**Background**

We are a start-up that plants rice under contract. Skilled drivers are scarce in the short planting season. We need an autonomous rice transplanter that works a flooded field with its seat empty, watched by one attendant at the field's edge. A person must still be able to drive it on tracks and in awkward corners. Our first machines must be in customers' fields next season.

**Goals**

- Plant eight rows, 300 mm apart, at up to 1.65 m/s.
- Set hills 120 to 300 mm apart and 25 to 40 mm deep.
- Hold the planned line within 50 mm.
- Turn at the headland straight into the next pass, without reversing.
- Carry 24 mats, 80 kg of granular fertiliser and a seat load of 1,000 N.
- Lay up to 60 kg of fertiliser per 1,000 m² beside the rows.
- Level the wheel ruts before the seedlings go in.
- Let rows be shut off for a narrow last strip.
- Work four hours between stops to refuel or recharge.

**Constraints**

- Seedlings come in nursery mats of 580 × 280 mm, 7 kg each when wet.
- Fields have 100 to 200 mm of mud over a hardpan. For turns, everything that works in the soil must rise at least 300 mm clear of the mud.
- Unladen mass: 1,000 kg at most, or it sinks and ruts.
- Width for travel: 3.2 m at most, for field gates.
- The machine must stop driving when a button on it is pressed, when the attendant calls for it by remote control, or when its electrical supply fails.
- It works in mud, rain and fertiliser dust, and is hosed down daily.
- Volume: 20 machines a year.
- Cost to build: US$60,000 each, with little money for tooling before the first machine.

---

**What the mud and the rows fix**

Eight rows at 300 mm make a 2.4 m pass, so a turn straight into the next one has a radius of 1.2 m. The rows lie 150, 450, 750 and 1,050 mm each side of the middle. A 1,200 mm track puts every wheel midway between two rows, and the rear paddles, 100 mm wide, stay 100 mm from the nearest seedling.

I budget 870 kg unladen. With 168 kg of mats, 80 kg of fertiliser and a 1,000 N rider it weighs about 1,220 kg, or 12 kN.

Battery drive is tempting for a computer-driven machine. But 10 kW for four hours is 40 kWh, about 270 kg of cells at 150 Wh/kg. Leaving out engine and radiators saves 87 kg, so the machine passes 1,000 kg before it has a motor. I take a 16.6 kW diesel and put it ahead of the front axle, where its weight opposes the planter's.

**One lever for the speed, four driven wheels**

A stepped gearbox needs a clutch and a hand to shift it. A hydrostatic unit needs one lever, which a small electric actuator moves and which also gives reverse. Its motor gives 110 N m. The reductions 51/17 and 45/23 make that about 640 N m at 145 rpm on the front shafts. Through the 3:1 front bevels this is 640 × 3 / 0.325 = 5.9 kN at the ground, half the laden weight. Front and rear wheels differ in size, 650 and 950 mm, so the rear reduction is 57/13. Both axles then run at 1.65 m/s.

The traction gears carry 640 / 0.05625 = 11.4 kN. At module 2.5 and 40 mm width that is 114 MPa, or about 340 MPa at the root with a form factor of 3, so they are case-hardened 16MnCr5. Most shafts are 22 mm hexagon bar, sawn to length, with broached gears. Splines would need cutting on every shaft. If the full 640 N m went down the propeller shaft, its shear stress would be 5.3 × 640,000 / 22³ = 318 MPa, so that shaft is 42CrMo4 tempered to 36 HRC.

For the tight turn the inner front wheel steers to about 60° and the outer to 35°, and a clutch frees the inner rear wheel. A steering cylinder under computer control would leave the driver's wheel needing a second system. Instead a servo turns the column through a 1:1 gear pair, and one hydraulic booster serves both. The servo gives 1.27 × 30 × 0.9 = 34 N m. The booster's 80 N m becomes 80 × 98/12 = 650 N m at the steering sector. I estimate 300 N m per kingpin in deep mud, 600 for both, without the track rods' leverage at full lock. Enough force is therefore not shown: that leverage has to be worked out, and the booster enlarged if it falls short.

**Ten hills a second in each row**

At 1.65 m/s and 160 mm spacing each row needs 620 hills a minute. A single claw would cycle 620 times a minute. Two claws on a rotating case halve that to 310 rpm, which I set as the limit. Non-circular gears are the obvious way to shape the claw's path, but they need special cutting. I use five round gears of 20 teeth per case, cut with a standard hob, and a roller in a slotted crank swings the arm. A cam and spring fire a push rod that strips the seedling from the claw.

Four chain cases each drive two rows. The same sand-cast half also makes the cases for the shuttle and the levelling rotor, so one pattern gives 12 castings a machine. Each planting case has a clutch that trips at 45 N m, while the main clutch slips at 150 N m, so a stone should stop only its own two rows. At 120 mm spacing the gearbox leaves 150 / 1.45 = 103 N m at the cross shaft, so the other rows' torque has to be measured. A plunger stops the same pair for a narrow strip. An eight-speed gearbox in the drive sets the hill spacing.

The carrier moves 280 mm, the mat's width, in 20 picks of 14 mm. It holds sixteen mats and slides on four replaceable PA12 shoes. With its stroke it fits inside side guards 2.84 m wide. The gates allow 3.2 m, so I leave out folding joints in carrier and rail.

The other eight mats ride on racks beside the bonnet. Three trays a side stand stacked above a fixed fourth, and a motor swings the top and bottom ones of the three into line with the middle one, as one long rail for loading. Those two balance each other. With a mat on only one, the motor needs 69 N × 0.348 m = 24 N m and has 60.

**Lifting and following the soil**

Planter and mats come to about 310 kg. Raising them 0.67 m in 3 s takes about 0.7 kW, or 57 A at 12 V, and the alternator gives 40 A. The hydrostatic unit already has a 120 bar pump, so a 50 mm ram does the lifting. At the top of its travel it gives 23.6 kN × 0.182 m = 4.3 kN m against 2.1 needed. At full pressure, lift pins 20 mm thick would reach an estimated 750 MPa. Mine are 25 mm thick and reach 750 × (20/25)³ = 384 MPa, still to be tested; cheeks, link bosses and ram are bored to suit. Parallel links keep the planter level. Its frame is welded aluminium: the 50 × 50 × 5 tool bar weighs about 5 kg and would weigh 14 in steel.

Five floats ride on the mud under the planter. The middle one has an angle sensor, from which the controller corrects the height. A toothed rotor ahead of the floats levels the ruts.

**Knowing the line, and stopping**

The satellite antenna stands 1.5 m up. A 5° lean moves it 130 mm sideways, more than the whole error allowed, so an inertial unit corrects the position. Receiver, computer, servo and controller share a CAN bus.

The stop button drops a relay. A valve then lets the hydrostatic unit spring to neutral, and loss of supply does the same. In neutral the unit holds the wheels, so it has a bypass that is opened by hand for towing.

Through the computer's radio, the remote stop would depend on the CAN bus. So it has its own receiver in the power box, with a contact in the stop button's circuit. The contact also opens when the radio signal is lost, and closes again only by hand at the transmitter. A driver therefore takes the transmitter along.

**Making twenty a year**

Injection moulds for bonnet and deck would never pay at 20 sets. These covers are vacuum-formed ASA, trimmed on a router, which asks for draft and an even wall. Hoppers, fuel tank and floats are hollow, so they are rotationally moulded. I pay for injection moulds only where one machine uses many: 30 rotor segments, eight meter bodies and rollers, six rail trays, four fertiliser openers. The frame is sawn box section, bent tube and laser-cut plate, welded and powder coated. Axle cases are sand-cast ductile iron; gearbox, chain and rotary cases are A356. Engine, hydrostatic unit, clutches, actuators and most electronics are bought; the controller's board and case are made for this machine.

The frame is welded first. Steering gear goes in, then the front axle with its gearbox from below, the rear axle, take-off, engine and links. Electronics and bodywork follow, then the planter as one unit, fertiliser unit and racks. The oil hoses go on after the lift valve and the main loom after the battery, before the deck covers them. For service the planter comes off at its link pins and cardan yoke, once its eight fertiliser hoses and its cable are taken off, and the seat tips up over the fuel cap.

**Check against the brief**

- Eight rows at 300 mm: met.
- 1.65 m/s: met by the gearing from 160 mm spacing upward, with the pull in deep mud to be tested. Missed below that: 310 rpm allows 1.45 m/s at 140 mm and 1.24 m/s at 120 mm. Are those speeds enough for the buyer, or must the rotary units be developed for 413 rpm?
- Hills 120 to 300 mm apart: met, in eight steps.
- Depth: met, 20 to 45 mm, but set with a spanner at five float stays.
- Line within 50 mm: to be tested.
- Turn into the next pass: met by geometry; grip and steering force in deep mud to be tested.
- Payload: there is a place for all of it, though the upper mat in each lane overhangs the lane's extension by about 115 mm, so the extension must be lengthened; strength under the full load to be tested.
- Fertiliser: calculated at up to 77 kg per 1,000 m², but not shown. At 1.65 m/s and 80 rpm, 60 kg takes 22 g a turn from each roller, which has to be measured.
- Ruts levelled: to be tested.
- Rows shut off: met, in pairs and by hand.
- Four hours: to be tested. The tank holds about 17 litres, roughly six hours at half load but little over three at full power. If the field takes more than 17 / 4 = 4.2 litres an hour, the tank must grow.
- Mud depth: met; the planter reaches 131 mm below its height in 200 mm of mud.
- 300 mm clear: met, about 330 mm at the outermost opener with the planter fully rolled.
- Mass: 870 kg estimated against 1,000, without the sensors and spring brake called for below; to be weighed.
- Width: met, 2.84 m with the markers folded.
- Stopping: button and supply loss met by the circuit; remote stop to be tested.
- Mud, rain and hosing: to be tested.
- US$60,000: not costed. Formed covers, hexagon shafts, round gears and shared castings serve it. Five injection moulds, three rotational moulds, two tyre moulds, two extrusion dies, the forming tools and the casting patterns count against the small tooling budget. Machine and tooling both have to be priced before release.

Two weak spots could hurt someone, so they must go. Detecting people is missed: nothing on the machine does it, so the attendant matters. Sensors that see a person in its path must open the stop relay; their reach has to be worked out from the stopping distance. Braking without a supply is missed too: the brake does not apply itself when the supply fails. A spring must apply it, with a hand release for towing; the spring's force, and what holds it off on the move, have to be worked out.

The others stay open. To steer by hand, the driver turns the servo back through its reducer. Whether a person can drive it so on tracks and in corners depends on the force at the wheel's rim; that must be measured, and a clutch added at the servo if it is too high. The cardan joints bend 24° at planting height and 36° at most, so they need frequent greasing, at an interval still to be set. The servo alone can draw 36 A, so the battery must help in turns; its charge over four hours has to be worked out.

The model that follows still lacks the sensors, the spring brake and the longer lane extension. All three hold up its release, and so do the proof of steering force, the prices, the tests of remote stop and lift pins and the buyer's answer on planting speed. Whether the first machines can still be in the fields next season needs a dated plan, with the moulds' delivery in it.

design.py (build123d, millimetres) builds the pieces and their assembly, and ends with product, the parts list, where each made piece names the folder of its shop programs. Part 1 of 9:

FILE: design.py
"""Driverless eight-row rice transplanter.

x runs across the machine, y rearward from the front axle, z up from the hardpan under the wheels.
Frame members and panels are drawn in these vehicle coordinates, on the +x side where there is a pair;
gears, cases and other repeated pieces are drawn about their own axis, which is z.
"""

from contextlib import contextmanager
from functools import cache
from math import acos, atan, atan2, cos, degrees, hypot, pi, radians, sin, sqrt, tan

from build123d import *


def sind(angle):
    return sin(radians(angle))


def cosd(angle):
    return cos(radians(angle))


def tand(angle):
    return tan(radians(angle))


def polar(radius, angle, centre=(0, 0)):
    return centre[0] + radius * cosd(angle), centre[1] + radius * sind(angle)


def about(middle, size):
    return middle - size / 2, middle + size / 2


def four(u, v, centre=(0, 0)):
    """The corners of a rectangle that reaches u and v from its centre."""
    return [(centre[0] + a * u, centre[1] + b * v) for a, b in ((1, 1), (-1, 1), (-1, -1), (1, -1))]


def corners(u, v, r, centre=(0, 0)):
    """The same, each rounded by r."""
    return [(*p, r) for p in four(u, v, centre)]


def both(half):
    """Points on the +u side, followed by their mirror images."""
    return [*half, *[(-p[0], *p[1:]) for p in reversed(half) if p[0]]]

# ---- Main sizes
TRACK, WHEELBASE = 1200, 1200
FRONT_WHEEL_D, REAR_WHEEL_D = 650, 950
ROWS, ROW_PITCH = 8, 300
MUD_Z = 200
SIDES = (1, -1)
CLEAR = {3: 3.4, 4: 4.5, 5: 5.5, 6: 6.6, 8: 9, 10: 11, 12: 13.5}  # ISO 273 clearance holes
PILOT, PANEL_HOLE = 3.8, 6  # for 4.8 mm tapping screws
RIVET_NUT_D = 7  # M5 rivet nuts give thin mouldings their threads
PANEL, RIM_GAP, FREE_RIM = 3, 0.1, 2  # wall of formed covers; the gap under a rim that seats, and under one that hangs free
DRAFT = 0.6  # of small mouldings
TOOL_RUN = 15  # a forming tool runs this far past the trim line

# ---- Materials and finishes
STEEL, STRONG, SHAFT_STEEL, GEAR_STEEL = "mild steel S235", "structural steel S355", "steel C45", "alloy steel 42CrMo4"
STAINLESS, CAST_ALLOY, BAR_ALLOY, PROFILE_ALLOY = "stainless steel 304", "aluminium A356", "aluminium 6061-T6", "aluminium 6063-T6"
IRON, CASE_STEEL = "ductile iron", "case-hardening steel 16MnCr5"
BLACK, GREY, CASE_GREY = "#17181b paint", "#a9b0b6 paint", "#3d4248 paint"
ZINC, OILED, ALLOY, BRIGHT = "zinc steel", "blackened steel", "aluminium", "stainless steel"
WHITE, CREAM, PALE, SLATE = "#eeece8 plastic", "#ece6da plastic", "#c6cacb plastic", "#4a5059 plastic"
BLUE, NAVY, DARK, RED = "#0f62cf plastic", "#1f3f9e plastic", "#1d1c20 plastic", "#d21f2c plastic"
BOX_GREY, GREEN = "#8d9498 plastic", "#3f8f4f plastic"

# ---- Directions
UP, DOWN, FORE, AFT, RIGHT, LEFT = (0, 0, 1), (0, 0, -1), (0, -1, 0), (0, 1, 0), (1, 0, 0), (-1, 0, 0)
AXES = {"X": Vector(RIGHT), "Y": Vector(AFT), "Z": Vector(UP)}
CUT, KEEP = Mode.SUBTRACT, Mode.INTERSECT
CENTRE = [(0, 0)]

# ---- Deck, rear step and seat cowl
DECK_Z, DECK_WALL, SKIRT_Z, DECK_SEAM, DECK_END = 796, 4, 710, -305, 740
UNDER_DECK = DECK_Z - DECK_WALL
DECK_PLAN = both([(0, -816, 300), (578, -710, 110), (590, -200, 90), (702, -50, 90), (702, 900, 60)])
ENGINE_BAY, COLUMN_BAY = both([(150, -542), (204, -500), (204, -287)]), four(135, 105, (0, -145))
TANK_BAY, LAMP_LEAD_Y = both([(226, 376), (226, 800)]), -620
GRATING_PLAN = [(400, -288, 12), (556, -288, 12), (556, -100, 12), (645, 5, 12), (645, 552, 12), (400, 450, 12)]
GRATING_T, GRATING_BAR = 10, 8
BEARER_Y, SHORT_BEARER_Y = (-560, -270, 400, 720), -390
DECK_SCREW_X, GRATING_SCREW_X, NOSE_SCREW_X = 345, 505, 240
FLOOR_SCREWS = both([(DECK_SCREW_X, 110)])
SHORT_BEARER_L = 300
SHORT_BEARER_HOLES = (45, SHORT_BEARER_L - 45)
DECK_SCREWS = both([*[(DECK_SCREW_X, y) for y in BEARER_Y], *[(x, BEARER_Y[0]) for x in (NOSE_SCREW_X, GRATING_SCREW_X)],
                    *[(GRATING_SCREW_X - SHORT_BEARER_HOLES[1] + x, SHORT_BEARER_Y) for x in SHORT_BEARER_HOLES]])
STAY_SCREWS = both([(x, BEARER_Y[1]) for x in (150, 176)])
FLOOR_T, FLOOR_Y, STRINGER_X, STRINGER_L = 5, sum(BEARER_Y[1:3]) / 2, (395, 530), BEARER_Y[2] - BEARER_Y[1] - 30
GRATING_BEARER_X = 615
GRATING_SCREWS = [(GRATING_SCREW_X, y) for y in BEARER_Y[1:3]] + [(STRINGER_X[1], FLOOR_Y)]
PEDAL_X, PEDAL_SLOT = -350, (-100, 70)
MAT_PLAN = [(160, -662), (535, -600, 80), (548, -298), (388, -298), (388, 425), (315, 410), (262, 236), (3, 236), (3, 45), (258, 45, 130), (264, -420), (224, -545)]
MAT_T, MAT_RIB = 3, 2
MAT_SEAM, MAT_SEAM_W = [(250, -262), (312, -262), (345, DECK_SEAM), (400, DECK_SEAM + 12)], 4
MAT_POCKET, MAT_POCKET_SIZE, MAT_SLOT, MAT_SLOT_W = (285, -105), (36, 50), [(250, 145), (305, 145)], 8
MAT_RIBS = [*[((x, y), 35) for x in (300, 385, 470) for y in (-510, -430, -350)], ((255, -600), 35), ((425, -575), 35),
            *[((305, y), 50) for y in (-200, -20, 70)], *[((345, y), 50) for y in (160, 250, 335)], *[((x, y), 35) for x in (60, 155, 250) for y in (105, 185)]]
STEP_Z, STEP_END = 1010, 930
STEP_PLAN = both([(270, 415, 120), (700, 592, 65), (700, 1060, 65)])
STEP_ROOF = [(380, 872), (600, 895, 30), (648, STEP_Z, 35), (1100, STEP_Z)]
VENT_X, VENT_Y, VENT_W = [418 + 34 * k for k in range(6)], (622, 660), 16.4
STEP_TUBE_Y, STEP_RIB_X, STEP_RIB_L = 880, (385, 540), 120
STEP_SCREWS = both([(x, STEP_TUBE_Y) for x in (340, 570)])
COWL_Z = 1060
COWL_PLAN = both([(235, 250, 90), (292, 430, 200), (292, 820, 70)])
COWL_ROOF = [(200, COWL_Z - 25), (360, COWL_Z, 150), (650, COWL_Z, 50), (720, 1138, 45), (860, 1138)]
SEAT_BOLTS, SEAT_SCREWS, SEAT_Z = four(70, 70, (0, 520)), four(140, 70, (0, 520)), 1142
SEAT_PAN = both([(185, 285, 80), (205, 480, 300), (195, 700, 60)])
# Backrest sections: height, half width, front of the side bolsters, front of the middle, back
SEAT_BACK = [(1170, 198, 560, 640, 715), (1250, 202, 585, 655, 728), (1340, 194, 630, 668, 738), (1430, 184, 660, 680, 746), (1490, 166, 678, 690, 746), (1515, 128, 696, 702, 736)]

# ---- Bonnet: half sections from the centre line outward, from its foot round to its rear arch
BONNET_NET = [
    [(0, -792, 770), (45, -768, 770), (145, -658, 770), (205, -530, 770), (230, -400, 770), (234, -250, 770)],
    [(0, -779, 870), (45, -757, 870), (140, -650, 865), (200, -525, 860), (225, -395, 850), (231, -245, 820)],
    [(0, -748, 955), (45, -729, 955), (135, -632, 955), (193, -512, 950), (219, -385, 930), (228, -240, 865)],
    [(0, -683, 1075), (45, -670, 1072), (127, -600, 1065), (185, -495, 1050), (212, -370, 1010), (225, -235, 910)],
    [(0, -600, 1178), (48, -592, 1175), (122, -545, 1162), (178, -460, 1137), (206, -350, 1080), (222, -228, 950)],
    [(0, -512, 1250), (52, -507, 1247), (122, -474, 1233), (177, -408, 1200), (203, -320, 1122), (220, -218, 980)],
    [(0, -400, 1286), (55, -397, 1284), (124, -375, 1272), (179, -330, 1238), (203, -270, 1145), (219, -204, 998)],
    [(0, -185, 1300), (55, -185, 1298), (126, -185, 1287), (181, -185, 1252), (204, -185, 1155), (219, -185, 1005)]]
BONNET_END, BONNET_RIDGE, HOOD_LENGTH, BOND, LAMP_DEPTH = -285, 7, 555, 0.15, 48
HOOD_FRAME = Pos(0, -748, 955) * Rot(26, 0, 0)  # the hood's lower edge lies in this plane
LAMP_CORNERS = [(2.7, 1.05), (4.1, 1.2), (4.6, 2.05), (5.5, 2.95), (4.2, 2.9), (3.2, 2.15)]  # (section, point) on the net
LAMP_BULBS, LAMP_FLUTES, HOOD_SCREW = [(3.55, 1.5), (4.1, 1.8)], range(75, 160, 14), (6, 3)
DASH_PLAN = both([(227, -420, 90), (227, 20, 150)])
DASH_DRAFT = 5
DASH_ROOF = [(-460, 1256), (-235, 1256, 70), (-150, 1120, 70), (60, 1090)]
CONSOLE_PLAN, CONSOLE_ROOF = both([(215, -380, 70), (215, 8, 138)]), [(-400, 1205), (-170, 1250, 30), (60, 1112)]
PLINTH_PLAN, PLINTH_Z = both([(243, -262, 40), (243, 36, 166)]), 832
COLUMN_LEAN = 12
COLUMN = Pos(0, -204, 520) * Rot(-COLUMN_LEAN, 0, 0)  # z runs up the steering column from the steering plate
HANDWHEEL_D, HANDWHEEL_AT = 352, 980

# ---- Seedling racks
TRAY_X, TRAY_Y, TRAY_Z, TRAY_PITCH = 880, -340, 1595, 215
TRAY_PLAN = both([(58, -256, 16), (74, -305, 22), (170, -305, 40), (175, -190, 100), (175, 251, 20), (70, 251, 14), (54, 305, 18)])
TRAY_DECK, TRAY_EDGE, TRAY_COLLAR_Z, TRAY_RIB, TRAY_RIB_Y = 18, 8, 10, 2, (-88, 162)
TRAY_ROOF = [(-330, 8), (-240, TRAY_DECK, 80), (330, TRAY_DECK)]  # the ears fall toward the front
TRAY_KERBS = [*[(corners(10, 236, 9, (x, 4)), [(-270, 20), (-185, 38, 60), (270, 38)]) for x in (-162, 162)], (corners(44, 9, 8, (0, 290)), 26)]  # plan and roof
TRAY_WINDOWS = [corners(28, length / 2, 8, (x, y)) for x in (-98, 0, 98) for y, length in ((40, 210), (-155, 90), (202, 44))]
TRAY_SLOTS = [corners(38, 9, 4, (0, -226)), corners(28, 13, 4, (0, 256)),
              *[corners(w, length, 2, (s * 120 + x, -270)) for s in SIDES for x, w, length in ((0, 17, 21), (-30, 3.5, 13), (30, 3.5, 13))]]
TRAY_ARM_Y, TRAY_ARM_L = 130, 332
TRAY_SCREWS = four(49, TRAY_ARM_Y)
LOW_TRAY_AT, LOW_TRAY_DEPTH, LOW_TRAY_RIM = (815, -370, 1090), 42, 16
LOW_TRAY_PLAN = [(-108, -200, 60), (-85, -295, 36), (105, -295, 36), (112, -175, 30), (235, -105, 36), (235, 105, 36), (112, 175, 30), (105, 295, 36), (-85, 295, 36), (-108, 200, 60)]
LOW_TRAY_WINDOWS = [*[(x, y, 50, length) for x in (-38, 52) for y, length in ((0, 200), (-215, 80), (215, 80))], (165, 0, 66, 130)]
LOW_TRAY_RIBS, LOW_TRAY_RIB = [(7, 255), (-82, 180), (104, 125)], 7  # x and half length; height
LOW_TRAY_SCREWS = [(-38, -TRAY_ARM_Y), (52, TRAY_ARM_Y), (52, -TRAY_ARM_Y)]
RACK_COVER_PLAN, RACK_COVER_DEPTH, RACK_COVER_NOTCH = both([(96, -198, 40), (122, -35, 110), (86, 66, 60)]), 84, 52
RACK_COVER_CROWN, RACK_COVER_BULGE = -45, (235, 800)  # where it is deepest; its radii across and upward

# ---- Fertiliser hoppers
HOPPER_X, HOPPER_Y, HOPPER_Z, HOPPER_WALL = 490, 1340, 1100, 4
HOPPER_PLAN, HOPPER_H, FUNNEL_H = four(455, 132), 335, 130
FUNNEL_X = (-330, -110, 110, 330)
LID_PLAN, LID_Z, LID_DRAFT = corners(470, 147, 45), (298, 338), 8

# ---- Frame; tubes are (width, height, wall), bent tubes (diameter, wall, bend radius)
RAIL, RAIL_X, RAIL_Z, RAIL_END = (40, 60, 5), 270, 732, 1170
RAIL_LOW, RAIL_TOP, RAIL_IN, RAIL_OUT = *about(RAIL_Z, RAIL[1]), *about(RAIL_X, RAIL[0])
BOX_20, BOX_30, BOX_40, BOX_50 = (20, 20, 2), (30, 30, 2), (40, 40, 4), (50, 50, 4)
BUMPER, BUMPER_Z, BUMPER_TIP, BUMPER_SWEEP = (38, 3, 80), 738, -838, 10.4
BUMPER_PATH = [(x, y, BUMPER_Z) for x, y in both([(603, -530), (603, BUMPER_TIP + 603 * tand(BUMPER_SWEEP)), (0, BUMPER_TIP)])]
RAIL_START = BUMPER_TIP + RAIL_X * tand(BUMPER_SWEEP) + BUMPER[0] / 2 / cosd(BUMPER_SWEEP)
FRONT_STEP, FRONT_STEP_X = (14, 0, 22), 290
FRONT_STEP_PATH = both([(112, 0, 0), (112, 0, -22), (72, 0, -70)])
BEAM_Y, BEAM_Z, BEAM_END = -400, 550, 812
BEAM_TOP = BEAM_Z + BOX_50[1] / 2
OUTRIGGER_Y, OUTRIGGER_END = (-80, 600), (1045, 950)
SEAT_HOOP, SEAT_HOOP_X = (25, 3, 50), 205
SEAT_PLATE_Z = COWL_Z - PANEL - 8
SEAT_HOOP_PATH = [(SEAT_HOOP_X, y, z) for y, z in ((BEARER_Y[2], UNDER_DECK), (BEARER_Y[2], SEAT_PLATE_Z - 12.5), (BEARER_Y[3], SEAT_PLATE_Z - 12.5), (BEARER_Y[3], UNDER_DECK))]
TANK_PLAN, TANK_Z, TANK_SCREWS = four(160, 140, (0, 560)), (UNDER_DECK + 6, 1015), both([(178, 560)])
TANK_STRAP_W, TANK_GROOVE, FILLER_AT = 36, 4, (0, 650)
POST_Y, ARM_Z = RAIL_END - 20, STEP_Z - DECK_WALL - 20  # rear posts, and the arms on them
PORTAL_BOLTS, AXLE_BOLTS = both([(RAIL_X, 790), (RAIL_X, 945)]), [(y, RAIL_Z) for y in (-33, 75)]
CRUSH_TUBE = (16, 2.5)  # for the axle's and the portal's bolts, welded in and dressed flush
SHELF_T, SHELF_Z, UPPER_SHELF_Z = 6, RAIL_LOW, RAIL_TOP - 8

# ---- Shafts, gears and cases
# Drawn bar varies by more than TIGHT, so every "press" on a shaft or in a bearing seat is made with retaining compound
HEX, AXLE_HEX, TIGHT, HUB_PLAY = 22, 28, 0.04, 0.25  # hexagon shafts in place of splines
SPACER, AXLE_SPACER, END_PLAY = (32, 3), (40, 3.5), 0.2  # tubes that take the gears' thrust to the bearings
SEAT_D, SEAT_W, AXLE_SEAT_D, AXLE_SEAT_W = 52, 15, 72, 17  # bearing seats
BACKLASH, BEVEL_M, BEVEL_FACE, MITRE_TEETH, FINAL_BEVELS = 0.2, 4, 14, 16, (14, 42)
BEVEL_BACK, MITRE_TOE = 46, 25  # from the apex to the back of a bevel gear's hub, and to its front
# The rear drive's mitres: 350 MPa at the root when the rear wheels slip (455 N m), 700 at the drive's peak
LARGE_M, LARGE_FACE, LARGE_TEETH, LARGE_BACK, LARGE_TOE = 6, 21, 15, 58.5, 34.5
SET_BACK, SLIP = LARGE_BACK - BEVEL_BACK, 0.1
INPUT_GEARS, COUNTER_GEARS, GEARBOX_M, GEAR_W = (17, 51), (23, 45), 2.5, 20  # one speed range
# The case-hardened traction gears: 345 MPa at the root and 1140 on the flank at 640 N m, 485 and 1350 at the peak
FINAL_X, FINAL_W, INPUT_X, SPACER_L, OUTPUT_SHAFT_L = 51, 40, -84, 71.5, 268
REAR_GEARS, REAR_M, REAR_W, SHIFT = (13, 57), 4, 25, 0.3
STEERING_GEARS, STEERING_M, SERVO_TEETH, SERVO_M = (12, 98), 2.5, 42, 2
SHAFT_Z = 545  # the front half shafts, the propeller shaft and the rear cross shaft
OUTPUT_AT = (GEARBOX_M * COUNTER_GEARS[1], SHAFT_Z)
COUNTER_AT = (OUTPUT_AT[0], SHAFT_Z + GEARBOX_M * sum(COUNTER_GEARS) / 2)
INPUT_AT = (COUNTER_AT[0] - 51, COUNTER_AT[1] + 68)
GEARBOX_PLAN = [(-72, 473), (194, 473), (194, 740), (14, 740), (-72, 612)]
GEARBOX_X, GEARBOX_IN, GEARBOX_FRONT, GEARBOX_BACK = 110, 92, -74, 204
GEARBOX_BOLTS = [(-66, 478), (70, 469), (188, 478), (196, 588), (188, 735), (22, 741), (-52, 650)]
PROUD, CAP_T = 4, 10  # the +x bearings stand out of the case into their cap
FINAL_HUB = GEARBOX_X + PROUD - SEAT_W - FINAL_X - FINAL_W - END_PLAY
CAP_BOLTS = [(OUTPUT_AT[0] + y, z) for y in (-24, 24) for z in (SHAFT_Z - 28, (SHAFT_Z + COUNTER_AT[1]) / 2, COUNTER_AT[1] + 28)]
SEAL, SEAL_PLATE_T, SEAL_PLATE_BOLTS, SLEEVE_L = (35, 52, 7), 10, four(28, 23), 14
NOSE_SEATS, NOSE_SPIGOT, NOSE_BOLTS = (LARGE_BACK + 0.2, 118), 68, four(30, 28)  # the propeller housing's bearings, from the mitres' apex
FLANGE_BOLTS, SPIGOT_D, SPIGOT_L, FLANGE_T, FLANGE_HUB = four(44, 44), 108, 3.5, 8, 14
AXLE_TUBE, WASHER_D, WASHER_T = (60, 6), 34, 5  # one washer ends axles, shafts and link pins
# The rear axle's joints: four M12 keep them shut to 4500 N m of bending, and two dowels take 3900 N m of twist
REAR_FLANGE_DOWELS, AXLE_DOWEL = [polar(63, a) for a in (25, 205)], (10, 16)
# The eight small gear housings are half filled with semi-fluid gear grease NLGI 00; each has a drain plug low down and a vented filler plug
PLUG_D, PLUG_L, KNUCKLE_PLUGS, HEAD_PLUGS, REAR_PLUGS, CENTRE_PLUG = 14, 7, [(0, -80), (0, 80)], both([(38, 0)]), [polar(108, a) for a in (120, -120)], (0, 35)
GEARBOX_PLUGS = [(-30, 632), (90, 487)]  # filler and drain: the gearbox is the hydraulic sump, 6 litres; all joint faces take liquid gasket
SUCTION_PORT, RETURN_PORT, BREATHER_PORT, ADAPTOR_L, GEARBOX_DOWELS = (-62, 525), (45, 705), (150, 705), 42, [(130, 465), (110, 747)]
BOX_HALF, BOX_FACE, TRUNNION_BOLTS, TRUNNION_FLANGE = 50, 58, four(32, 32), 108
TRUNNION_D, TRUNNION, TRUNNION_GROOVE, ROLL_SLEEVE_END, ROLL_TRUNNION_END = 65, (73, 131), 102, 145, 158  # distances from the gears' apex
PIVOT_BORE, PIVOT_D, THRUST_T, BUSH_L, KEEPER_D, KEEPER_R = 70, 84, 2.5, 18, 10, 30.5
THRUST_STACK = 2 * THRUST_T + 0.1  # a thrust washer, a bush's flange and their play
PIVOT_FACE, PLAIN_BUSH_AT = TRUNNION[0] + THRUST_STACK, 110
CENTRE_HALF, SIDE_CLUTCH_L = BOX_HALF + SET_BACK, 70
KINGPIN_X, FRONT_Z, REAR_Z = 470, FRONT_WHEEL_D / 2, REAR_WHEEL_D / 2
KNUCKLE_FACE, KNUCKLE_BACK, KNUCKLE_BOLTS, KNUCKLE_DOWELS = 42, 55, [polar(103, 60 * k) for k in range(6)], both([polar(104, -30)])
KNUCKLE_BALL, BALL_HEIGHT = (70, 120, 70), 28  # behind, above and inboard of the kingpin's foot
KNUCKLE_NECK, KEEPERS = SHAFT_Z - FRONT_Z - PIVOT_FACE, both([(KEEPER_R, SHAFT_Z - FRONT_Z - TRUNNION_GROOVE)])
REAR_CENTRES = REAR_M * sum(REAR_GEARS) / 2
REAR_SHAFT_Y = WHEELBASE - sqrt(REAR_CENTRES**2 - (SHAFT_Z - REAR_Z) ** 2)
REAR_CASE_X, REAR_CASE_BOLTS = 420, [*[polar(140, a) for a in (80, 130, 180, 230, 280)], (96, 108), (96, -108), (216, 0)]
REAR_CASE_DOWELS, PINION_BOSS = [polar(140, a) for a in (155, -63)], 72
HANGER_Y = about(REAR_SHAFT_Y - TRUNNION_GROOVE, 6)
ROCK_STOP_Z = SHAFT_Z + AXLE_TUBE[0] / 2 / cosd(5) + (RAIL_OUT + 40) * tand(5)

# ---- Wheels
FRONT_RIM, FRONT_RIM_R, FRONT_TYRE_W, FRONT_LUGS = (30, 60, 4), 272, 92, 20
REAR_RIM, REAR_RIM_R, REAR_TYRE_W, PADDLES = (38, 5), 420, 70, 8
HUB_D, SPOKE = 60, (32, 4)

# ---- Engine, transmission and steering units
CRANK_AT, PUMP_AT, PULLEY_X, PULLEY_D = (-410, INPUT_AT[1]), (INPUT_AT[0] + 75, INPUT_AT[1]), -222, 100
ENGINE_FEET, ENGINE_BED = four(95, 105, (-20, CRANK_AT[0])), BEAM_TOP + 8
# The whole core lies in the open under the deck. The fan on the crankshaft draws air through the dash's louvres and from below,
# and blows 0.45 m3/s through shroud and core out to the side, away from the bonnet
FAN_D, FAN_X, FAN_GAP, SHROUD_T = 216, (152, 166), 12, 2
RADIATOR_X, RADIATOR_Y, CORE_Z, HEADER_AT, HEADER_Z = (180, 214), (-543, -287), (600, 788), (184, -365), 1005
RADIATOR_BOLTS, BED_END = [(229, CRANK_AT[0] + y) for y in (-95, 95)], 242
# A second core across the nose, in series with it, brings the face to 0.093 m2; its electric fan blows forward under the deck
FRONT_CORE, FRONT_FAN_D = ((-38, 218), (-602, -552), (ENGINE_BED, 758)), 165
FRONT_FAN, FRONT_CORE_BOLTS = (sum(FRONT_CORE[0]) / 2, sum(FRONT_CORE[2]) / 2), [(x, -572) for x in (0, 180)]
ENGINE_STAY = (-122, BEARER_Y[1] - 15, 725)  # a fifth mount takes the belt's pull
IDLER_AT, IDLER_D = (-170, 590), 80
TENSIONER_AT = polar(100, 150, IDLER_AT)
TAILPIPE, TAILPIPE_PATH = (32, 2, 64), [(-60, -526, 700), (-60, -640, 700), (-60, -640, 600)]
FILTER_AT = (-140, 285)
FILTER_BOLTS = [(FILTER_AT[0] + x, FILTER_AT[1]) for x in (-28, 28)]
HST_BOLTS, HST_SPINDLE, HST_LEVER = [(20, 665), (26, 712), (176, 665), (176, 712)], (-155, 115), 130
BRAKE_BOLTS = [(OUTPUT_AT[0] + 62, SHAFT_Z + z) for z in (-32, 32)]
# Two dowels centre the brake on its shaft and take its torque; one stands in a radial slot
BRAKE_DOWEL_R, BRAKE_DOWEL_ANGLE, DOWEL_DEPTH = 50, 110, AXLE_DOWEL[1] / 2 + 1
BRAKE_DOWELS = [polar(r, BRAKE_DOWEL_ANGLE, OUTPUT_AT) for r in (BRAKE_DOWEL_R, -BRAKE_DOWEL_R)]
PEDAL_PIN, PEDAL_TOP = (60, RAIL_Z), (-190, 370)  # the top is measured from the brake's shaft
PEDAL_BOLTS, PEDAL_T, PEDAL_RISE = [polar(reach, -54, PEDAL_TOP) for reach in (20, 42)], 5, 11
ACTUATOR_FOOT, ACTUATOR_SIDE, ACTUATOR_HOLES = 37, 20, (60, 300)
# At full lock the inner wheel stands at 60 degrees and the outer at 35: both roll round a centre 1.2 m from the machine's middle
SECTOR_AT, SECTOR_Z, SECTOR_BALL = -STEERING_M * sum(STEERING_GEARS) / 2, (-67, -42), (120, -15)
EAR_CORNER, EAR_SEAM, EAR_R = (20, 80), 35, 17
COLUMN_TUBE, COLUMN_BOLTS = (42, 2), four(22, 22)
BOOSTER_H, GEAR_BOX_Z, COLUMN_TOP = 150, (470, 515), 915  # the spokes pass 30 over the monitor pod, clear of a finger
# The pinion runs between the booster's rotor and a bush under its teeth: at 80 N m, 14 MPa on the bush and 80 MPa of bending beside the teeth
PINION_Z, PINION_BUSH, PINION_FLANGE, PINION_BOLTS, PINION_DOWELS = (-69, -40), (23, 15), 1.5, both([(36, 45)]), both([(16, 49)])
PINION_SEAT = PINION_Z[0] - PINION_FLANGE - END_PLAY
SERVO_X = -SERVO_M * SERVO_TEETH
SERVO_BOLTS, GEAR_BOX_BOLTS = four(24, 24, (SERVO_X, 0)), [(55, 0), (SERVO_X - 55, 0), (SERVO_X / 2, 55), (SERVO_X / 2, -55)]
ENCODER_Z, ENCODER_BOLTS, ENCODER_GUARD_X = -110, both([(15, SECTOR_AT)]), 13
STEERING_RANGE, STEERING_STOP, STOP_R = 378, (30, 0), 70
SECTOR_SWING, SECTOR_TEETH_SPAN = STEERING_RANGE * STEERING_GEARS[0] / STEERING_GEARS[1], 16.5 * 360 / STEERING_GEARS[1]

# ---- Side steps and side guides
SIDE_RAIL, SIDE_RAIL_X, SIDE_RAIL_Y = (25, 3, 60), (715, 935), (-150, 760)
SIDE_RAIL_PATH = [(SIDE_RAIL_X[i], SIDE_RAIL_Y[j], RAIL_LOW + SIDE_RAIL[0] / 2) for i, j in ((0, 0), (1, 0), (1, 1), (0, 1))]
SIDE_GRATING_PLAN, SIDE_GRATING_T = [(708, -136, 12), (921, -136, 48), (921, 618, 12), (708, 618, 12)], 15
SIDE_GRATING_SCREWS, SIDE_STRINGER_X = [(815, y) for y in OUTRIGGER_Y], (753, 876)
HIGH_STEP_X, HIGH_STEP_Y, HIGH_STEP_Z = (742, 878), (600, 900), 995
HIGH_STEP_SCREWS = [(x, y) for x in HIGH_STEP_X for y in (HIGH_STEP_Y[0] + hole for hole in SHORT_BEARER_HOLES)]
GUIDE_PIVOT, GUIDE_REACH, GUIDE_SWEEP, GUIDE_ROD_Z = (1020, OUTRIGGER_Y[0]), 360, 7, (335, 910)
PIVOT_HUB_D, PIVOT_HUB_H, ROD_SEAT, SPRING_GAP = 36, 26, 9, 1.7

# ---- Front guard, antenna and sight rod
GUARD, GUARD_X, GUARD_Y, GUARD_BOLTS, CROSSBAR_Z = (22, 3, 45), 265, -823, (715, 770), 1333
GUARD_PATH = both([(GUARD_X, GUARD_Y, 700), (GUARD_X, GUARD_Y, 1430), (GUARD_X, -520, 1495)])
CROSSBAR, SIGHT_ROD, GUIDE_ROD = (18, 2), (12, 0), (7, 0)
STALK, STALK_AT, ANTENNA_Z = (30, 2), (0, GUARD_Y + 4), 1515
ANTENNA_SCREWS = [polar(34, 90 + 120 * k) for k in range(3)]
SIGHT_PIVOT, SIGHT_LEAN, SIGHT_LENGTH, SIGHT_TIP = (-855, 782), 17, 790, 135

# ---- Rack posts and linkage; (y, z) from the middle tray's pivot
RACK_X, RACK_POST, RACK_POST_TOP, UPRIGHT, UPRIGHT_Y, UPRIGHT_Z = 650, (60, 50, 4), 1010, (30, 30, 3), 55, (950, 1635)
LINK_X, LINK_T, RACK_RAIL_X = 665.85, 8, (674, 682)
LINK_END, LINK_OFFSET = (273, TRAY_PITCH), 45
RACK_SWING = 180 - round(degrees(atan2(LINK_END[1], LINK_END[0])))
STAND_OFFS, RACK_MOTOR_BOLTS, RACK_COVER_SCREWS = [polar(105, a) for a in (19, 199)], four(28, 28), [(0, y) for y in about(RACK_COVER_CROWN, 36)]
RADIO_AT = (12 - RACK_RAIL_X[0], -245, 18)  # on top of its socket, from the top tray's floor
BASKET_ROD, BASKET_X, BASKET_Y, BASKET_Z = (6, 0, 14), (525, 600), -170, (1375, 1680)

# ---- Battery box, bonnet stays and controls
BATTERY_AT, BATTERY_SIZE, BATTERY_BOX_H = (-778, BEAM_Y + 25 + 88, 740), (196, 128, 200), 110
BATTERY_BOX, BATTERY_LID, BATTERY_SCREWS = (114, 80), (119, 85), [(60, 35), (-60, -35)]  # half sizes at their rims
BATTERY_ROOF = [(-100, BATTERY_SIZE[2] + PANEL), (6, BATTERY_SIZE[2] + PANEL, 12), (24, 228, 12), (100, 228)]
BATTERY_STRAP_SCREWS, BATTERY_STRAP, BATTERY_NOTCH_Z = both([(BATTERY_LID[0] + 14, -20)]), (24, 2), 218
BATTERY_STRAP_PATH = both([(BATTERY_LID[0] + 23, 1 - PANEL), (BATTERY_LID[0] + 1.5, 1 - PANEL), (BATTERY_LID[0] + 1.5, BATTERY_ROOF[0][1] + 1)])
BATTERY_STAY_X = -682  # a stay runs from the post aslant under the battery's middle: 70 MPa on a 3 g jolt
STAY, STAY_T = Plane((DASH_PLAN[0][0] - PANEL / cosd(DASH_DRAFT), 0, DECK_Z), AFT, (cosd(DASH_DRAFT), 0, sind(DASH_DRAFT))), 4
BONNET_SCREWS, DASH_SCREWS, BUFFER_H = [(-303, 60), (-303, 310)], [(-267, 60), (-267, 310)], 6
POD_COLLAR, POD_BOSS = 825, 31
# Sections of the pod from front to back: y, half width, and the heights of its floor, shoulders and crown
POD_SECTIONS = [(-196, 78, 826, 862, 880), (-186, 104, 818, 868, 897), (-160, 119, 812, 870, 910), (-115, 123, 812, 872, 917), (-62, 116, 822, 872, 915)]
SHROUD_SECTIONS = [(655, 42, -38, 44), (770, 39, -42, 40), (845, 39, -120, 36)]  # height, half width, front, back
MONITOR, MONITOR_SIZE, MONITOR_SCREWS = Plane((0, -84, 874), LEFT, (0, cosd(22), sind(22))).location, (144, 42), both([(64, 0)])
LEVER_AT, LEVER_BOLTS, LEVER_SWING = (-118, 0, GEAR_BOX_Z[1] + 34), [(-92, -24), (-92, 24)], 12  # on the column
LEVER_ROD, LEVER_PATH = (12, 2, 30), [(0, 0, -12), (0, 0, 205), (-154, 0, 262), (-154, 0, 318)]
GRIP_SWITCHES = [Plane((-3, -25, 20), RIGHT, FORE).location, Plane((35, 0, 69), AFT, RIGHT).location]  # under the forefinger and the thumb
STOP_BUTTON = Plane((85, -110, 1214), RIGHT, (0, 3, 5)).location
DASH_UNITS = {name: STOP_BUTTON * Pos(*at) for name, at in (("Stop button", (0, 0)), ("Keypad", (-72, -26)), ("Key switch", (-145, 0)), ("Green dial", (-205, -36)))}
LOUVRE_X, LOUVRE_Z, LOUVRE_H = (18, 150), [850 + 18 * k for k in range(12)], 10  # the fan draws air in by these and the column bay

# ---- Fertiliser meters
METER_X = sorted(s * HOPPER_X + x for s in SIDES for x in FUNNEL_X)
METER_Z, ROLLER_Z, ROLLER_D, METER_HEX, VANES = ARM_Z + 23, 1072, 40, 12, 7
BARREL_HALF, INLET_HALF, ROLLER_FLANGE, METER_SPIGOT = 20, 17.5, 49, 76
HOSE_D, CUFF = 24, (-17, 12)  # a cuff reaches so far over its spigot and over its hose
BRUSH_Y, GRAIN_GAP, SHUTTER, SHUTTER_TRAVEL = (-15.5, -10.5), 4, (36, 1.5), 36
SHUTTER_Z = HOPPER_Z - SHUTTER[1]
FUNNEL_SCREWS, METER_SCREWS = [(0, -26), (0, 26)], [(0, -21), (0, 21)]
SHELF_BOLTS = both([(RAIL_X, HOPPER_Y + y) for y in (-30, 30)])
METER_MOTOR_X = METER_X[-1] + 30 + SHUTTER_TRAVEL
METER_MOTOR_BOLTS = [(METER_MOTOR_X + 30, HOPPER_Y + y) for y in (-25, 25)]
DUCT, DUCT_Y, DUCT_END, AIR_PIPE = (63, 2), 1020, 870, (20, 1.5)
DUCT_Z, DUCT_SCREWS = ARM_Z + 20 + DUCT[0] / 2, [(RAIL_X, DUCT_Y + y) for y in (-48, 48)]
LATCH_SCREWS = [(0, 252), (0, 272)]
HINGE_X, HINGE_PIN, HINGE_SCREWS, LID_SWING = (-300, 300), (158, 291), both([(17, 256)]), 100  # behind each hopper
LID_SKIRT, LID_SCREWS = Plane((0, LID_PLAN[0][1], LID_Z[0]), LEFT, (0, cosd(LID_DRAFT), sind(LID_DRAFT))).location, both([(17, 11)])

# ---- Lift linkage, as (y, z)
LIFT_PIVOT, LINK_SPACING, LINK_VECTOR, LIFT_RANGE = (1300, 720), 220, (660, -300), (-12, 44)  # it plants in 70 mm of mud or more
CARDAN_AT, LINK_LENGTH, LINK_ANGLE = (1240, COUNTER_AT[1]), hypot(*LINK_VECTOR), degrees(atan2(LINK_VECTOR[1], LINK_VECTOR[0]))
PORTAL_PINS = [(LIFT_PIVOT[0], LIFT_PIVOT[1] + k * LINK_SPACING) for k in (0, 1)]
HITCH_PINS = [(y + LINK_VECTOR[0], z + LINK_VECTOR[1]) for y, z in PORTAL_PINS]
CHEEK_X, LINK_BAR, LINK_BAR_X, LINK_BOSS, HITCH_Y, ROLL_RANGE = (92, 98), (30, 30, 3), 74.25, (38, 6.3), 1985, 8
LINK_PIN_D, PIN_PLAY = 25, 1  # 384 MPa of bending at the ram's full pressure
LINK_RUNG, RAM_PORT, RAM_LENGTH = (22, 2), (0, -40, 90), hypot(LINK_VECTOR[0], LINK_VECTOR[1] + LINK_SPACING)
RAM_SHUT = hypot(*polar(LINK_LENGTH, LINK_ANGLE + LIFT_RANGE[0], (0, LINK_SPACING)))  # the ends of its stroke are the lift's stops
CLUTCH_Y, CLUTCH_BOLTS, VALVE_AT = 315, both([(30, 335)]), (-170, 332)
# Eight speeds in the take-off set the hills 120 to 300 apart; the gearbox hangs under a second shelf
SPACING_Y, SPACING_L, SPACING_SOCKET, SPACING_SHELF, SPACING_SHIFT = 763.5, 130, 38, 463, 15
SPACING_LEVERS = {"spacing lever": SPACING_Y - 38, "range lever": SPACING_Y + 38}
SPACING_BOLTS = [(x, y + SPACING_SHELF - ahead) for x, y in CLUTCH_BOLTS for ahead in (0, 52)]
VALVE_BOLTS = [(VALVE_AT[0] + x, VALVE_AT[1]) for x in (-45, 45)]

# ---- Planter
CROSS_AT, BAR, BAR_END, HANGER_T = (2110, CARDAN_AT[1] + LINK_VECTOR[1]), (50, 50, 5), 995, 8
BAR_AT = (CROSS_AT[0], CROSS_AT[1] + BOX_FACE + BAR[1] / 2)
BAR_TOP, BAR_BOLTS = BAR_AT[1] + BAR[1] / 2, four(22, 34)
CHAIN_CENTRES, SPROCKET_D, CHAIN_HALF = 34 * 9.525, 42, 32
CHAIN_BOLTS, CHAIN_SCREWS = [polar(34, 120 * k) for k in range(3)], [(x, 43) for x in (70, CHAIN_CENTRES - 70)]
CLUTCH_D, CLUTCH_HALF, PLUNGER_Z = 58, 13, 12  # the row clutch in each planting case
# Each planting case swings about the cross shaft in its hanger's slots, which sets the claws' bite from 9 to 16; an M8 bolt locks it
TAKE_BOLT, TAKE_SWING = (110, 0), (-1, 0.4)
CASE_X, END_CASE_X = [(2 * k - 3) * ROW_PITCH for k in range(ROWS // 2)], BAR_END + HANGER_T + CHAIN_HALF
CASE_ANGLE, ROTOR_ANGLE, SHUTTLE_ANGLE = 9, 195, 117
ROTARY_AT, ROTOR_AT, SHUTTLE_AT = (polar(CHAIN_CENTRES, angle, CROSS_AT) for angle in (CASE_ANGLE, ROTOR_ANGLE, SHUTTLE_ANGLE))
# The rotor's tips run 19 under the floats' soles; slots in the end plates swing it 11 up or down about the cross shaft
ROTOR_D, ROTOR_SEGMENT, ROTOR_SWING, UNIT_BOLTS = 140, 56, 2, both([(38, 0)])
ROTOR_X = [115 + (k + 0.5) * ROTOR_SEGMENT for k in range(15)]
# A rotary unit; z is measured from the middle of its chain case.
# The claw swings forward as it leaves the mud, so that its hole is 25 mm long and 40 deep
ROTARY_M, ROTARY_TEETH, ROTARY_W, ROTARY_BACKLASH, ROTARY_POSE, GEAR_PIN, GEAR_BUSH = 2, 20, 12, 0.06, 56, 12, 16
IDLER_R, PLANET_R, ARM_R, CRANK_R, CRANK_ANGLE = ROTARY_M * ROTARY_TEETH, 2 * ROTARY_M * ROTARY_TEETH, 88, 13, -57
CRANK_PIN, CRANK_ROLLER, CRANK_SLOT_DEPTH, CRANK_JOURNAL = (6, 16), (10, 5), 5.5, 14.94
TIMING_D, SUN_ANGLE, SUN_PIN_Z, CAM_PIN_R = 4, CASE_ANGLE + 240, 58, 17  # pins time the sun in its flange, the cam in the case and the arm on its crank
COVER_Z, ROTARY_Z, ROTARY_FLOOR, ROTARY_HUB, ARM_FACE, CLAW_Z = 76, 86, 108, 128, 138, ROW_PITCH / 2
ROTARY_SCREWS, SUN_SEAT_D, LIP_SQUEEZE = four(45, 35), 50, 0.6
CLAW_ANGLE, CLAW_REACH, CLAW_SCREWS, NOSE, NOSE_END = 264, 154, (56, 68), 24, 95  # the angle is measured from the crank's slot
CAM_D, CAM_Z, CAM_DEPTH, CAM_DROP, CAM_RISE = 68, (ARM_FACE - 8.5, ARM_FACE - 0.5), 5, 2, -45  # angles from the case's long axis
ROD_TAIL, FOLLOWER_R, FOLLOWER_D, PUSH_STROKE, SPRING_SEAT, ROD_COLLAR, GUIDE_L = 6.5, 11, 4, 16, 34, 56, 10  # along the arm, cocked
ROD_BUFFER_L, OVERRUN = 10, 3  # the cam and the arm's slot stand back so far from the fired pin
CAM_FOOT, ARM_BUSH, SHAFT_GUARD = ROTARY_FLOOR - 0.8, 17, (40, 2)
# The carrier's bed: y runs up the slope from the outlet, z out of the mats
BED_SLOPE = 55
BED = Plane((0, 2273, 423), LEFT, (0, sind(BED_SLOPE), cosd(BED_SLOPE))).location
# The cross feed has one setting, 20 picks a stroke
SHUTTLE_STROKE, SHUTTLE_POSE, BITE, NUT_X, SCREW_BRACKET_T = 280, 105, 14, 835, 12
CARRIER = Pos(SHUTTLE_POSE, 0, 0) * BED
LANE_X, CARRIER_HALF, SIDE_T = [(k - (ROWS - 1) / 2) * ROW_PITCH for k in range(ROWS)], ROWS * ROW_PITCH / 2, 5
LANE_END, EXTENSION_END, OUTLET_HALF, OUTLET_FOOT = 805, 1045, 1378, -62
RAMP_SCREWS = [(x, s) for x in (OUTLET_HALF - 25, CARRIER_HALF + 25) for s in (34, 52)]
SCREW_ON_BED = (BED.inverse() * Pos(0, *SHUTTLE_AT)).position
BEAM_S = (45, SCREW_ON_BED.Y - 5, 700)
LANE_SCREWS = [(-40, BEAM_S[0]), (-40, BEAM_S[2]), (40, BEAM_S[2])]
LOWER_BEAM, SHOE_X, SHOE_SCREW_N, SADDLE_X = (30, 20, 2.5), (-990, -300, 300, 990), -13, (-2 * ROW_PITCH, 0, 2 * ROW_PITCH)  # no shoe crosses a joint of the rail
FEED_ROLLER, FEED_ROLLERS, FEED_BELT, FEED_SWING, JOURNAL_PIN = (50, 2), [(110, -28.5), (420, -28.5)], (130, 3), 28, 14
MAT_BAR, MAT_BARS, MAT_ROD = (12, 1.5), [(70, 78), (400, 78)], (5, 0, 10)
MAT_ROD_PATH = [(0, MAT_BARS[k][0], z) for k, z in ((0, 72), (0, 40), (1, 40), (1, 72))]
CARRIER_POST, POST_X, POST_N, ROLL_SPRING_S, ROLL_SPRING = (40, 40, 5), 520, -125, 272, (36, 6.5)
ROLL_SPRING_AT, EYE_REACH = tuple((BED * Pos(0, ROLL_SPRING_S, POST_N)).position)[1:], 30
FLOAT_Z, FLOAT_PIVOT, FLOAT_SWING = (MUD_Z - 5, 238), (2320, 262), 5
FLOAT_PLAN = both([(55, 1882, 60), (100, 1920, 40), (100, 2510, 40)])
DEPTH_BOLTS, DEPTH_SLOT = [(FLOAT_PIVOT[0] + y, 312) for y in (-36, 0)], (-5, 20)  # planting depth 45 to 20
SENSING_SPRING, SENSING_AT, SENSING_EYE_Z, SENSING_SLOT, EAR_TOP = (18, 2), (65, FLOAT_PIVOT[0] + 135), 431, 20, FLOAT_PIVOT[1] + 14
SENSING_SCREWS = [(SENSING_AT[0] - 15, SENSING_AT[1] + y) for y in (-22, 22)]
FLOAT_SCREWS, OPENER_AT = [(65, FLOAT_PIVOT[0] + y) for y in (-22, 22)], (116, 2240)
HANGER_X = sorted([*[x + CHAIN_HALF for x in CASE_X], 2 * FLOAT_SCREWS[0][0] - CHAIN_HALF - 3 * HANGER_T])
OPENER_SCREWS, OPENER_LEAN, OPENER_NECK = [(72, OPENER_AT[1] + y) for y in (-10, 10)], 25, 30
OPENER = Pos(0, OPENER_AT[1], FLOAT_Z[1]) * Rot(OPENER_LEAN, 0, 0)  # z runs up the necks, which lean toward their hoses
OPENER_FLOOR, OPENER_DEPTH = Rot(-OPENER_LEAN, 0, 0), 82
SIDE_GUARD = (22, 4, 90)
SIDE_GUARD_PATH = [(x, y, BAR_AT[1]) for x, y in ((945, BAR_AT[0] + 36), (1410, BAR_AT[0] + 36), (1410, 2390))]
# Swung down and drawn out, a marker's wheel runs 2400 from the middle, on the next pass's centre line
MARKER_X, MARKER_SWING, MARKER_LEAN, MARKER_DRAW, MARKER_ROD, MARKER_TUBE = 1270, 94, 41, 560, (12, 0, 25), (16, 1.8, 40)
MARKER_LEG = [(0, *polar(reach, 90 + MARKER_LEAN, (0, 55))) for reach in (0, 45, 720, 760)]
MARKER_PATH = [(0, 0, -16), MARKER_LEG[0], MARKER_LEG[2]]
MARKER_TUBE_PATH = [MARKER_LEG[1], MARKER_LEG[3], (*MARKER_LEG[3][:2], MARKER_LEG[3][2] + 108)]
MARKER_FACE, MARKER_Z, MARKER_LUG_T = SIDE_GUARD_PATH[0][1] - SIDE_GUARD[0] / 2, BAR_AT[1] - 46, 12
MARKER_BOLTS, MARKER_MOTOR_L, MARKER_EYE = four(22, 22), 66, MARKER_LUG_T + 14

# ---- Electronics on the upper shelf: (x, y) of the middle, and (width, length, height)
UNITS = {"Computer": ((-140, 1070), (150, 100, 55)), "Receiver": ((180, 1084), (100, 80, 40)), "Inertial unit": ((30, 1085), (70, 60, 35)), "Power box": ((-150, 915), (120, 80, 60))}
CONTROLLER, CONTROLLER_SIZE, CONTROLLER_WALL, SHELF_HOLE = Pos(75, 898, UPPER_SHELF_Z), (252, 130, 46), 3, (168, 1026)
BOARD_SIZE, BOARD_Z, BOARD_SCREWS = (240, 120, 1.6), 9, [*four(114, 54), (0, 54), (0, -54)]
CONTROLLER_FEET, CONTROLLER_LID_SCREWS = both([(138, -40)]), [*four(116, 69), (0, 69), (0, -69)]
PIN_PITCH, PIN_ROWS, PIN_HOLE = 4.45, (7, 13.35), 1.8  # Deutsch DT; the rows are measured from the board's edge
GASKET_T, LID_SEAT = 3, CONTROLLER_SIZE[2] + 2  # the lid seats on its bosses, with the gasket squeezed by a third
# The controller's sealed Deutsch DT headers: x, edge (-1 front, 1 rear), and the net on each pin
BUS = ["GND", "+12V_BUS", "GND", "CAN_H", "CAN_L"]  # in the pin order of a CANopen M12 plug

PLUGS = {"J1": (-81, 1, ["RUN", "RUN", "RUN", "RUN", "KEY_FEED", "KEY_ON", "+12V", "STOP", "GND", "GND", "GND", "GND"]),
         "J2": (-81, -1, ["+5V", "LEFT_POS", "+5V", "RIGHT_POS", "KEYS", "GND", "GND", "GND", "RIGHT_B", "RIGHT_A", "LEFT_B", "LEFT_A"]),
         "J3": (-27, -1, ["+5V", "LEVER_POS", "THROTTLE", "ALARM", "+12V", "STOP", "KEY_FEED", "KEY_ON", "RUN_FRONT", "FUEL", "RUN_FRONT", "LAMPS"]),
         "J4": (27, -1, [*BUS, "GND", "RUN_VALVES", "LIFT_DOWN", "LIFT_UP", "CLUTCH", "RUN_VALVES", "RUN_VALVES"]),
         "J5": (81, -1, ["PEDAL", "GND", "+5V", "SPEED_POS", "+5V", "BRAKE_POS", "BRAKE_B", "BRAKE_A", "SPEED_B", "SPEED_A", "GND", "GND"]),
         "J6": (-25, 1, [*BUS, "GND"]),
         "J7": (46, 1, ["RUN_BLOWER", "RUN_METER", "METER", "BLOWER"]),
         "J8": (93, 1, ["RUN_AXLE", "RUN_AXLE", "RIGHT_FREE", "LEFT_FREE"])}

# ---- Sockets of the bought units, in each unit's coordinates: plug, foot, the way out, the way along the pins
PLUG_SIZES = {"Deutsch 2": (11, 16, 14), "Deutsch 3": (15.5, 16, 14), "Deutsch 4": (15.5, 16, 14), "Deutsch 6": (20, 16, 14), "Deutsch 8": (24.5, 16, 14), "Deutsch 12": (33.5, 16, 14), "SB50": (35.5, 16, 15),
              "M12 4": (15, 15, 9), "M12 5": (15, 15, 9), "BNC": (14, 14, 8)}
UNIT_TOP = {name: UPPER_SHELF_Z + size[2] for name, (_, size) in UNITS.items()}
SERVO_END = GEAR_BOX_Z[0] - 215
SOCKETS = {"Engine": [("Deutsch 8", (70, CRANK_AT[0] + 80, 720), AFT, RIGHT)],
           "HST": [("Deutsch 2", (-190, 166, 675), AFT, RIGHT)],
           "Brake": [("Deutsch 2", (-188, *polar(58, 25, OUTPUT_AT)), (0, *polar(1, 25)), RIGHT)],
           "Side clutch": [("Deutsch 2", (72, 0, SIDE_CLUTCH_L / 2), RIGHT, UP)],
           "Actuator": [("Deutsch 6", (36, 0, 285), UP, RIGHT)],
           "Steering servo": [("SB50", (SERVO_X, 14, SERVO_END), DOWN, RIGHT), *[("M12 5", (SERVO_X + x, -14, SERVO_END), DOWN, RIGHT) for x in (13, -13)]],
           "Steering encoder": [("M12 5", (0, SECTOR_AT - 28, ENCODER_Z + 26), FORE, RIGHT)],
           "Antenna": [("BNC", (0, 0, 0), DOWN, RIGHT)],
           "Rack motor": [("Deutsch 6", (0, -175, 19), FORE, UP)],
           "Lever base": [("Deutsch 4", (0, -34, -5), FORE, RIGHT)],
           "Monitor": [("M12 4", (0, 0, -16), DOWN, RIGHT)],
           "Front radiator": [("Deutsch 2", (FRONT_FAN[0] + 30, FRONT_CORE[1][0] - 36, FRONT_FAN[1]), RIGHT, UP)],
           "Marker motor": [("M12 5", (-MARKER_MOTOR_L, y, -32), LEFT, UP) for y in (-13, 13)],
           "Meter motor": [("Deutsch 2", (METER_MOTOR_X + 30, HOPPER_Y - 38, ROLLER_Z), FORE, RIGHT)],
           "Blower": [("Deutsch 2", (0, -62, 42), DOWN, AFT)],
           "Lift valve": [("Deutsch 3", (VALVE_AT[0], VALVE_AT[1] + 30, 745), AFT, RIGHT)],
           "Planting clutch": [("Deutsch 2", (50, CLUTCH_Y, CARDAN_AT[1]), RIGHT, UP)],
           **{name: [("M12 4", (0, 0, -35), DOWN, RIGHT)] for name in DASH_UNITS},
           "Power box": [*[("SB50", (x, 875, 774), FORE, RIGHT) for x in (-178, -122)], ("Deutsch 12", (-130, 935, UNIT_TOP["Power box"]), UP, RIGHT)],
           "Receiver": [*[("M12 5", (x, 1084, UNIT_TOP["Receiver"]), UP, RIGHT) for x in (190, 155)], ("BNC", (214, 1044, 778), FORE, RIGHT)],
           "Inertial unit": [("M12 5", (x, 1085, UNIT_TOP["Inertial unit"]), UP, RIGHT) for x in (46, 14)],
           "Computer": [("M12 5", (x, y, UNIT_TOP["Computer"]), UP, RIGHT) for x, y in ((-100, 1085), (-190, 1100))],
           "Float sensor": [("M12 5", (-66, OPENER_AT[1] + 54, FLOAT_Z[1] + 22), UP, RIGHT)]}
BATTERY_STUDS, STARTER_STUDS = both([(60, 42)]), [(x, CRANK_AT[0] + 80, 894) for x in (-25, -75)]

# ---- Tie mounts of each harness: hold, member, place, the way out, the way along, the bundle's diameter
MOUNT_H, BEARER_Z, BEAM_FACES = 6, RAIL_TOP + 15, about(BEAM_Y, BOX_50[0])
OPENER_X = [x + s * OPENER_AT[0] for x in CASE_X for s in (-1, 1)]
HOSE_X = [max(-965, min(x, 965)) for x in OPENER_X]
FRAME_MOUNTS = {
    "Power cables": [("a", "Deck bearer-4", (-150, BEARER_Y[3], RAIL_TOP), DOWN, AFT, 14), ("b", "Frame rail-2", (-RAIL_IN, 440, 742), RIGHT, AFT, 14),
                     *[(name, "Frame rail-2", (-RAIL_X, y, RAIL_TOP), UP, AFT, 14) for name, y in zip("cde", (200, 45, -110))]],
    "Main loom": [("a", "Deck bearer-4", (92, BEARER_Y[3], RAIL_TOP), DOWN, AFT, 20), ("p", "Lower shelf-1", (-222, 300, SHELF_Z - SHELF_T), DOWN, AFT, 6),
                  *[(name, "Frame rail-1", (RAIL_IN, y, 746), LEFT, AFT, d) for name, y, d in zip("bcdef", (510, 360, 110, -170, -480), (20, 18, 17, 17, 6))],
                  *[(name, f"Deck bearer-{k + 1}", (x, BEARER_Y[k], RAIL_TOP), DOWN, RIGHT, d) for name, k, x, d in (("g", 2, 130, 10), ("h", 2, -40, 10), ("i", 1, 125, 15), ("j", 1, 15, 13))],
                  ("k", "Deck bearer-1", (130, BEARER_Y[0] - 15, BEARER_Z), FORE, RIGHT, 6), ("m", "Beam hanger-1", (RAIL_X, BEAM_Y + 20, 630), AFT, UP, 11),
                  ("n", "Rack beam-1", (185, BEAM_FACES[0], BEAM_Z), FORE, RIGHT, 10), ("left", "Rack beam-1", (480, BEAM_FACES[1], BEAM_Z), AFT, RIGHT, 6),
                  *[(name, "Rack beam-1", (x, BEAM_FACES[0], BEAM_Z), FORE, RIGHT, 6) for name, x in (("o", -170), ("right", -480))],
                  *[(f"{side} {name}", f"Rack post-{k}", (s * RACK_X, BEAM_Y, z), (-s, 0, 0), UP, 6) for k, s, side in ((1, 1, "left"), (2, -1, "right")) for name, z in (("foot", 670), ("post", 860))]],
    "Aerial lead": [("a", "Frame rail-1", (RAIL_X, 880, RAIL_TOP), UP, AFT, 5), *[(name, "Frame rail-1", (RAIL_OUT, y, 745), RIGHT, AFT, 5) for name, y in zip("bcdefg", (690, 430, 140, -140, -430, -660))]],
    "Fertiliser harness": [*[(name, "Hopper arm-1", (RAIL_IN, y, ARM_Z), LEFT, AFT, 6) for name, y in zip("ab", (1090, 1220))],
                           *[(name, "Step tube-1", (x, STEP_TUBE_Y, ARM_Z - 10), DOWN, RIGHT, 6) for name, x in zip("efg", (60, -220, -500))]],
    "Side clutch harness": [(name, "Upper shelf-1", (x, SHELF_HOLE[1], UPPER_SHELF_Z - SHELF_T), DOWN, RIGHT, 6) for name, x in zip("ab", (105, -10))],
    "Float lead": [("a", "Hopper arm-2", (-RAIL_IN, 1220, ARM_Z), RIGHT, AFT, 6)],
    "Booster hose": [("a", "Lower shelf-1", (195, 270, SHELF_Z - SHELF_T), DOWN, AFT, 12)],
    "Ram hose": [("a", "Frame rail-2", (-RAIL_IN, 650, 718), RIGHT, AFT, 12), ("b", "Upper shelf-1", (-40, 1110, UPPER_SHELF_Z - SHELF_T), DOWN, AFT, 12)],
    "Fuel hose": [(name, "Frame rail-1", (RAIL_IN, y, 718), LEFT, AFT, 8) for name, y in zip("ab", (250, -100))]}
# Over the belt the battery cables lie on a steel guard, in two screwed clips
BELT_GUARD, BELT_GUARD_T, CLIP_D, CLIP_TAB = ((-312, -145), (BEARER_Y[1] + 15, -185)), 4, 20, 20
CABLE_CLIPS = {"f": (-160, BEARER_Y[1] + 30), "g": (-300, BEARER_Y[1] + 30)}
SHELF_MOUNTS = {"Fertiliser harness": [(name, "Meter shelf-1", (x, HOPPER_Y - 40, METER_Z - 3), DOWN, RIGHT, 6) for name, x in zip("cd", (490, 715))]}
PLANTER_MOUNTS = {f"Fertiliser hose {k}": [("a", "Tool bar-1", (x, BAR_AT[0] - 14, BAR_AT[1] - BAR[1] / 2), DOWN, AFT, 24)] for k, x in enumerate(HOSE_X, 1)}
PLANTER_MOUNTS["Float lead"] = [("b", "Tool bar-1", (-135, BAR_AT[0] - 8, BAR_AT[1] - BAR[1] / 2), DOWN, AFT, 6), ("j", "Tool bar-1", (-52, BAR_AT[0] + 4, BAR_TOP), UP, RIGHT, 16),
                                *[(name, "Tool bar-1", (x, BAR_AT[0] + BAR[0] / 2, BAR_AT[1] + 8), AFT, RIGHT, 11) for name, x in zip("efghi", (-700, -420, 200, 470, 760))]]

# ---- Free length of each run from hold to hold
CUT_LIST = {
    "Power cables": [120, 120, 310, 270, 160, 160, 205, 310, 270, 230, 143, 645, 165, 165],
    "Main loom": [140, 100, 83, 110, 280, 155, 260, 290, 320, 215, 225, 120, 325, 175, 180, 180, 395, 230, 175, 240, 290, 345, 115, 220, 235, 270, 290, 285, 370, 320, 260,
                  350, 355, 320, 160, 105, 370, 615, 220, 145, 240, 200, 280, 180, 105, 145, 240, 200, 280, 180, 105],
    "Controller feed": [305], "Bus link 1": [300], "Bus link 2": [175], "Bus link 3": [185], "Grip lead": [470, 80],
    "Float lead": [330, 470, 450, 335, 365, 380, 290, 400, 330, 285, 295, 300, 330, 125, 105, 105, 115],
    "Fertiliser harness": [300, 135, 345, 235, 320, 340, 290, 290, 420], "Side clutch harness": [105, 135, 120, 185],
    "Aerial lead": [150, 205, 270, 300, 295, 300, 240, 335, 220, 230, 155, 375], "Sump hose": [440], "Filter hose": [94], "Drain hose": [605], "Cooler hose": [380],
    "Pump hose": [480], "Booster hose": [565, 555], "Return hose": [140], "Ram hose": [305, 545, 375], "Fuel hose": [830, 365, 295],
    **{f"Fertiliser hose {k}": lengths for pair, lengths in enumerate(([1255, 184], [1225, 173], [1150, 173], [1115, 173]), 1) for k in (pair, 9 - pair)}}


# ======== Sketches and features

def rounded_path(points, radii, closed=False):
    """A wire through the points, each corner rounded by its radius."""
    points, stops = [Vector(p) for p in points], []
    for k, (p, r) in enumerate(zip(points, radii)):
        if r <= 0 or not closed and k in (0, len(points) - 1):
            stops.append([p])
            continue
        a, b = (points[k - 1] - p).normalized(), (points[(k + 1) % len(points)] - p).normalized()
        half = acos(a.dot(b)) / 2
        stops.append([p + a * (r / tan(half)), p + (a + b).normalized() * (r / sin(half) - r), p + b * (r / tan(half))])
    edges = []
    for here, ahead in zip(stops, stops[1:] + stops[:closed]):
        if len(here) == 3:
            edges.append(Edge.make_three_point_arc(*here))
        if (ahead[0] - here[-1]).length > 1e-6:
            edges.append(Edge.make_line(here[-1], ahead[0]))
    return Wire(edges)
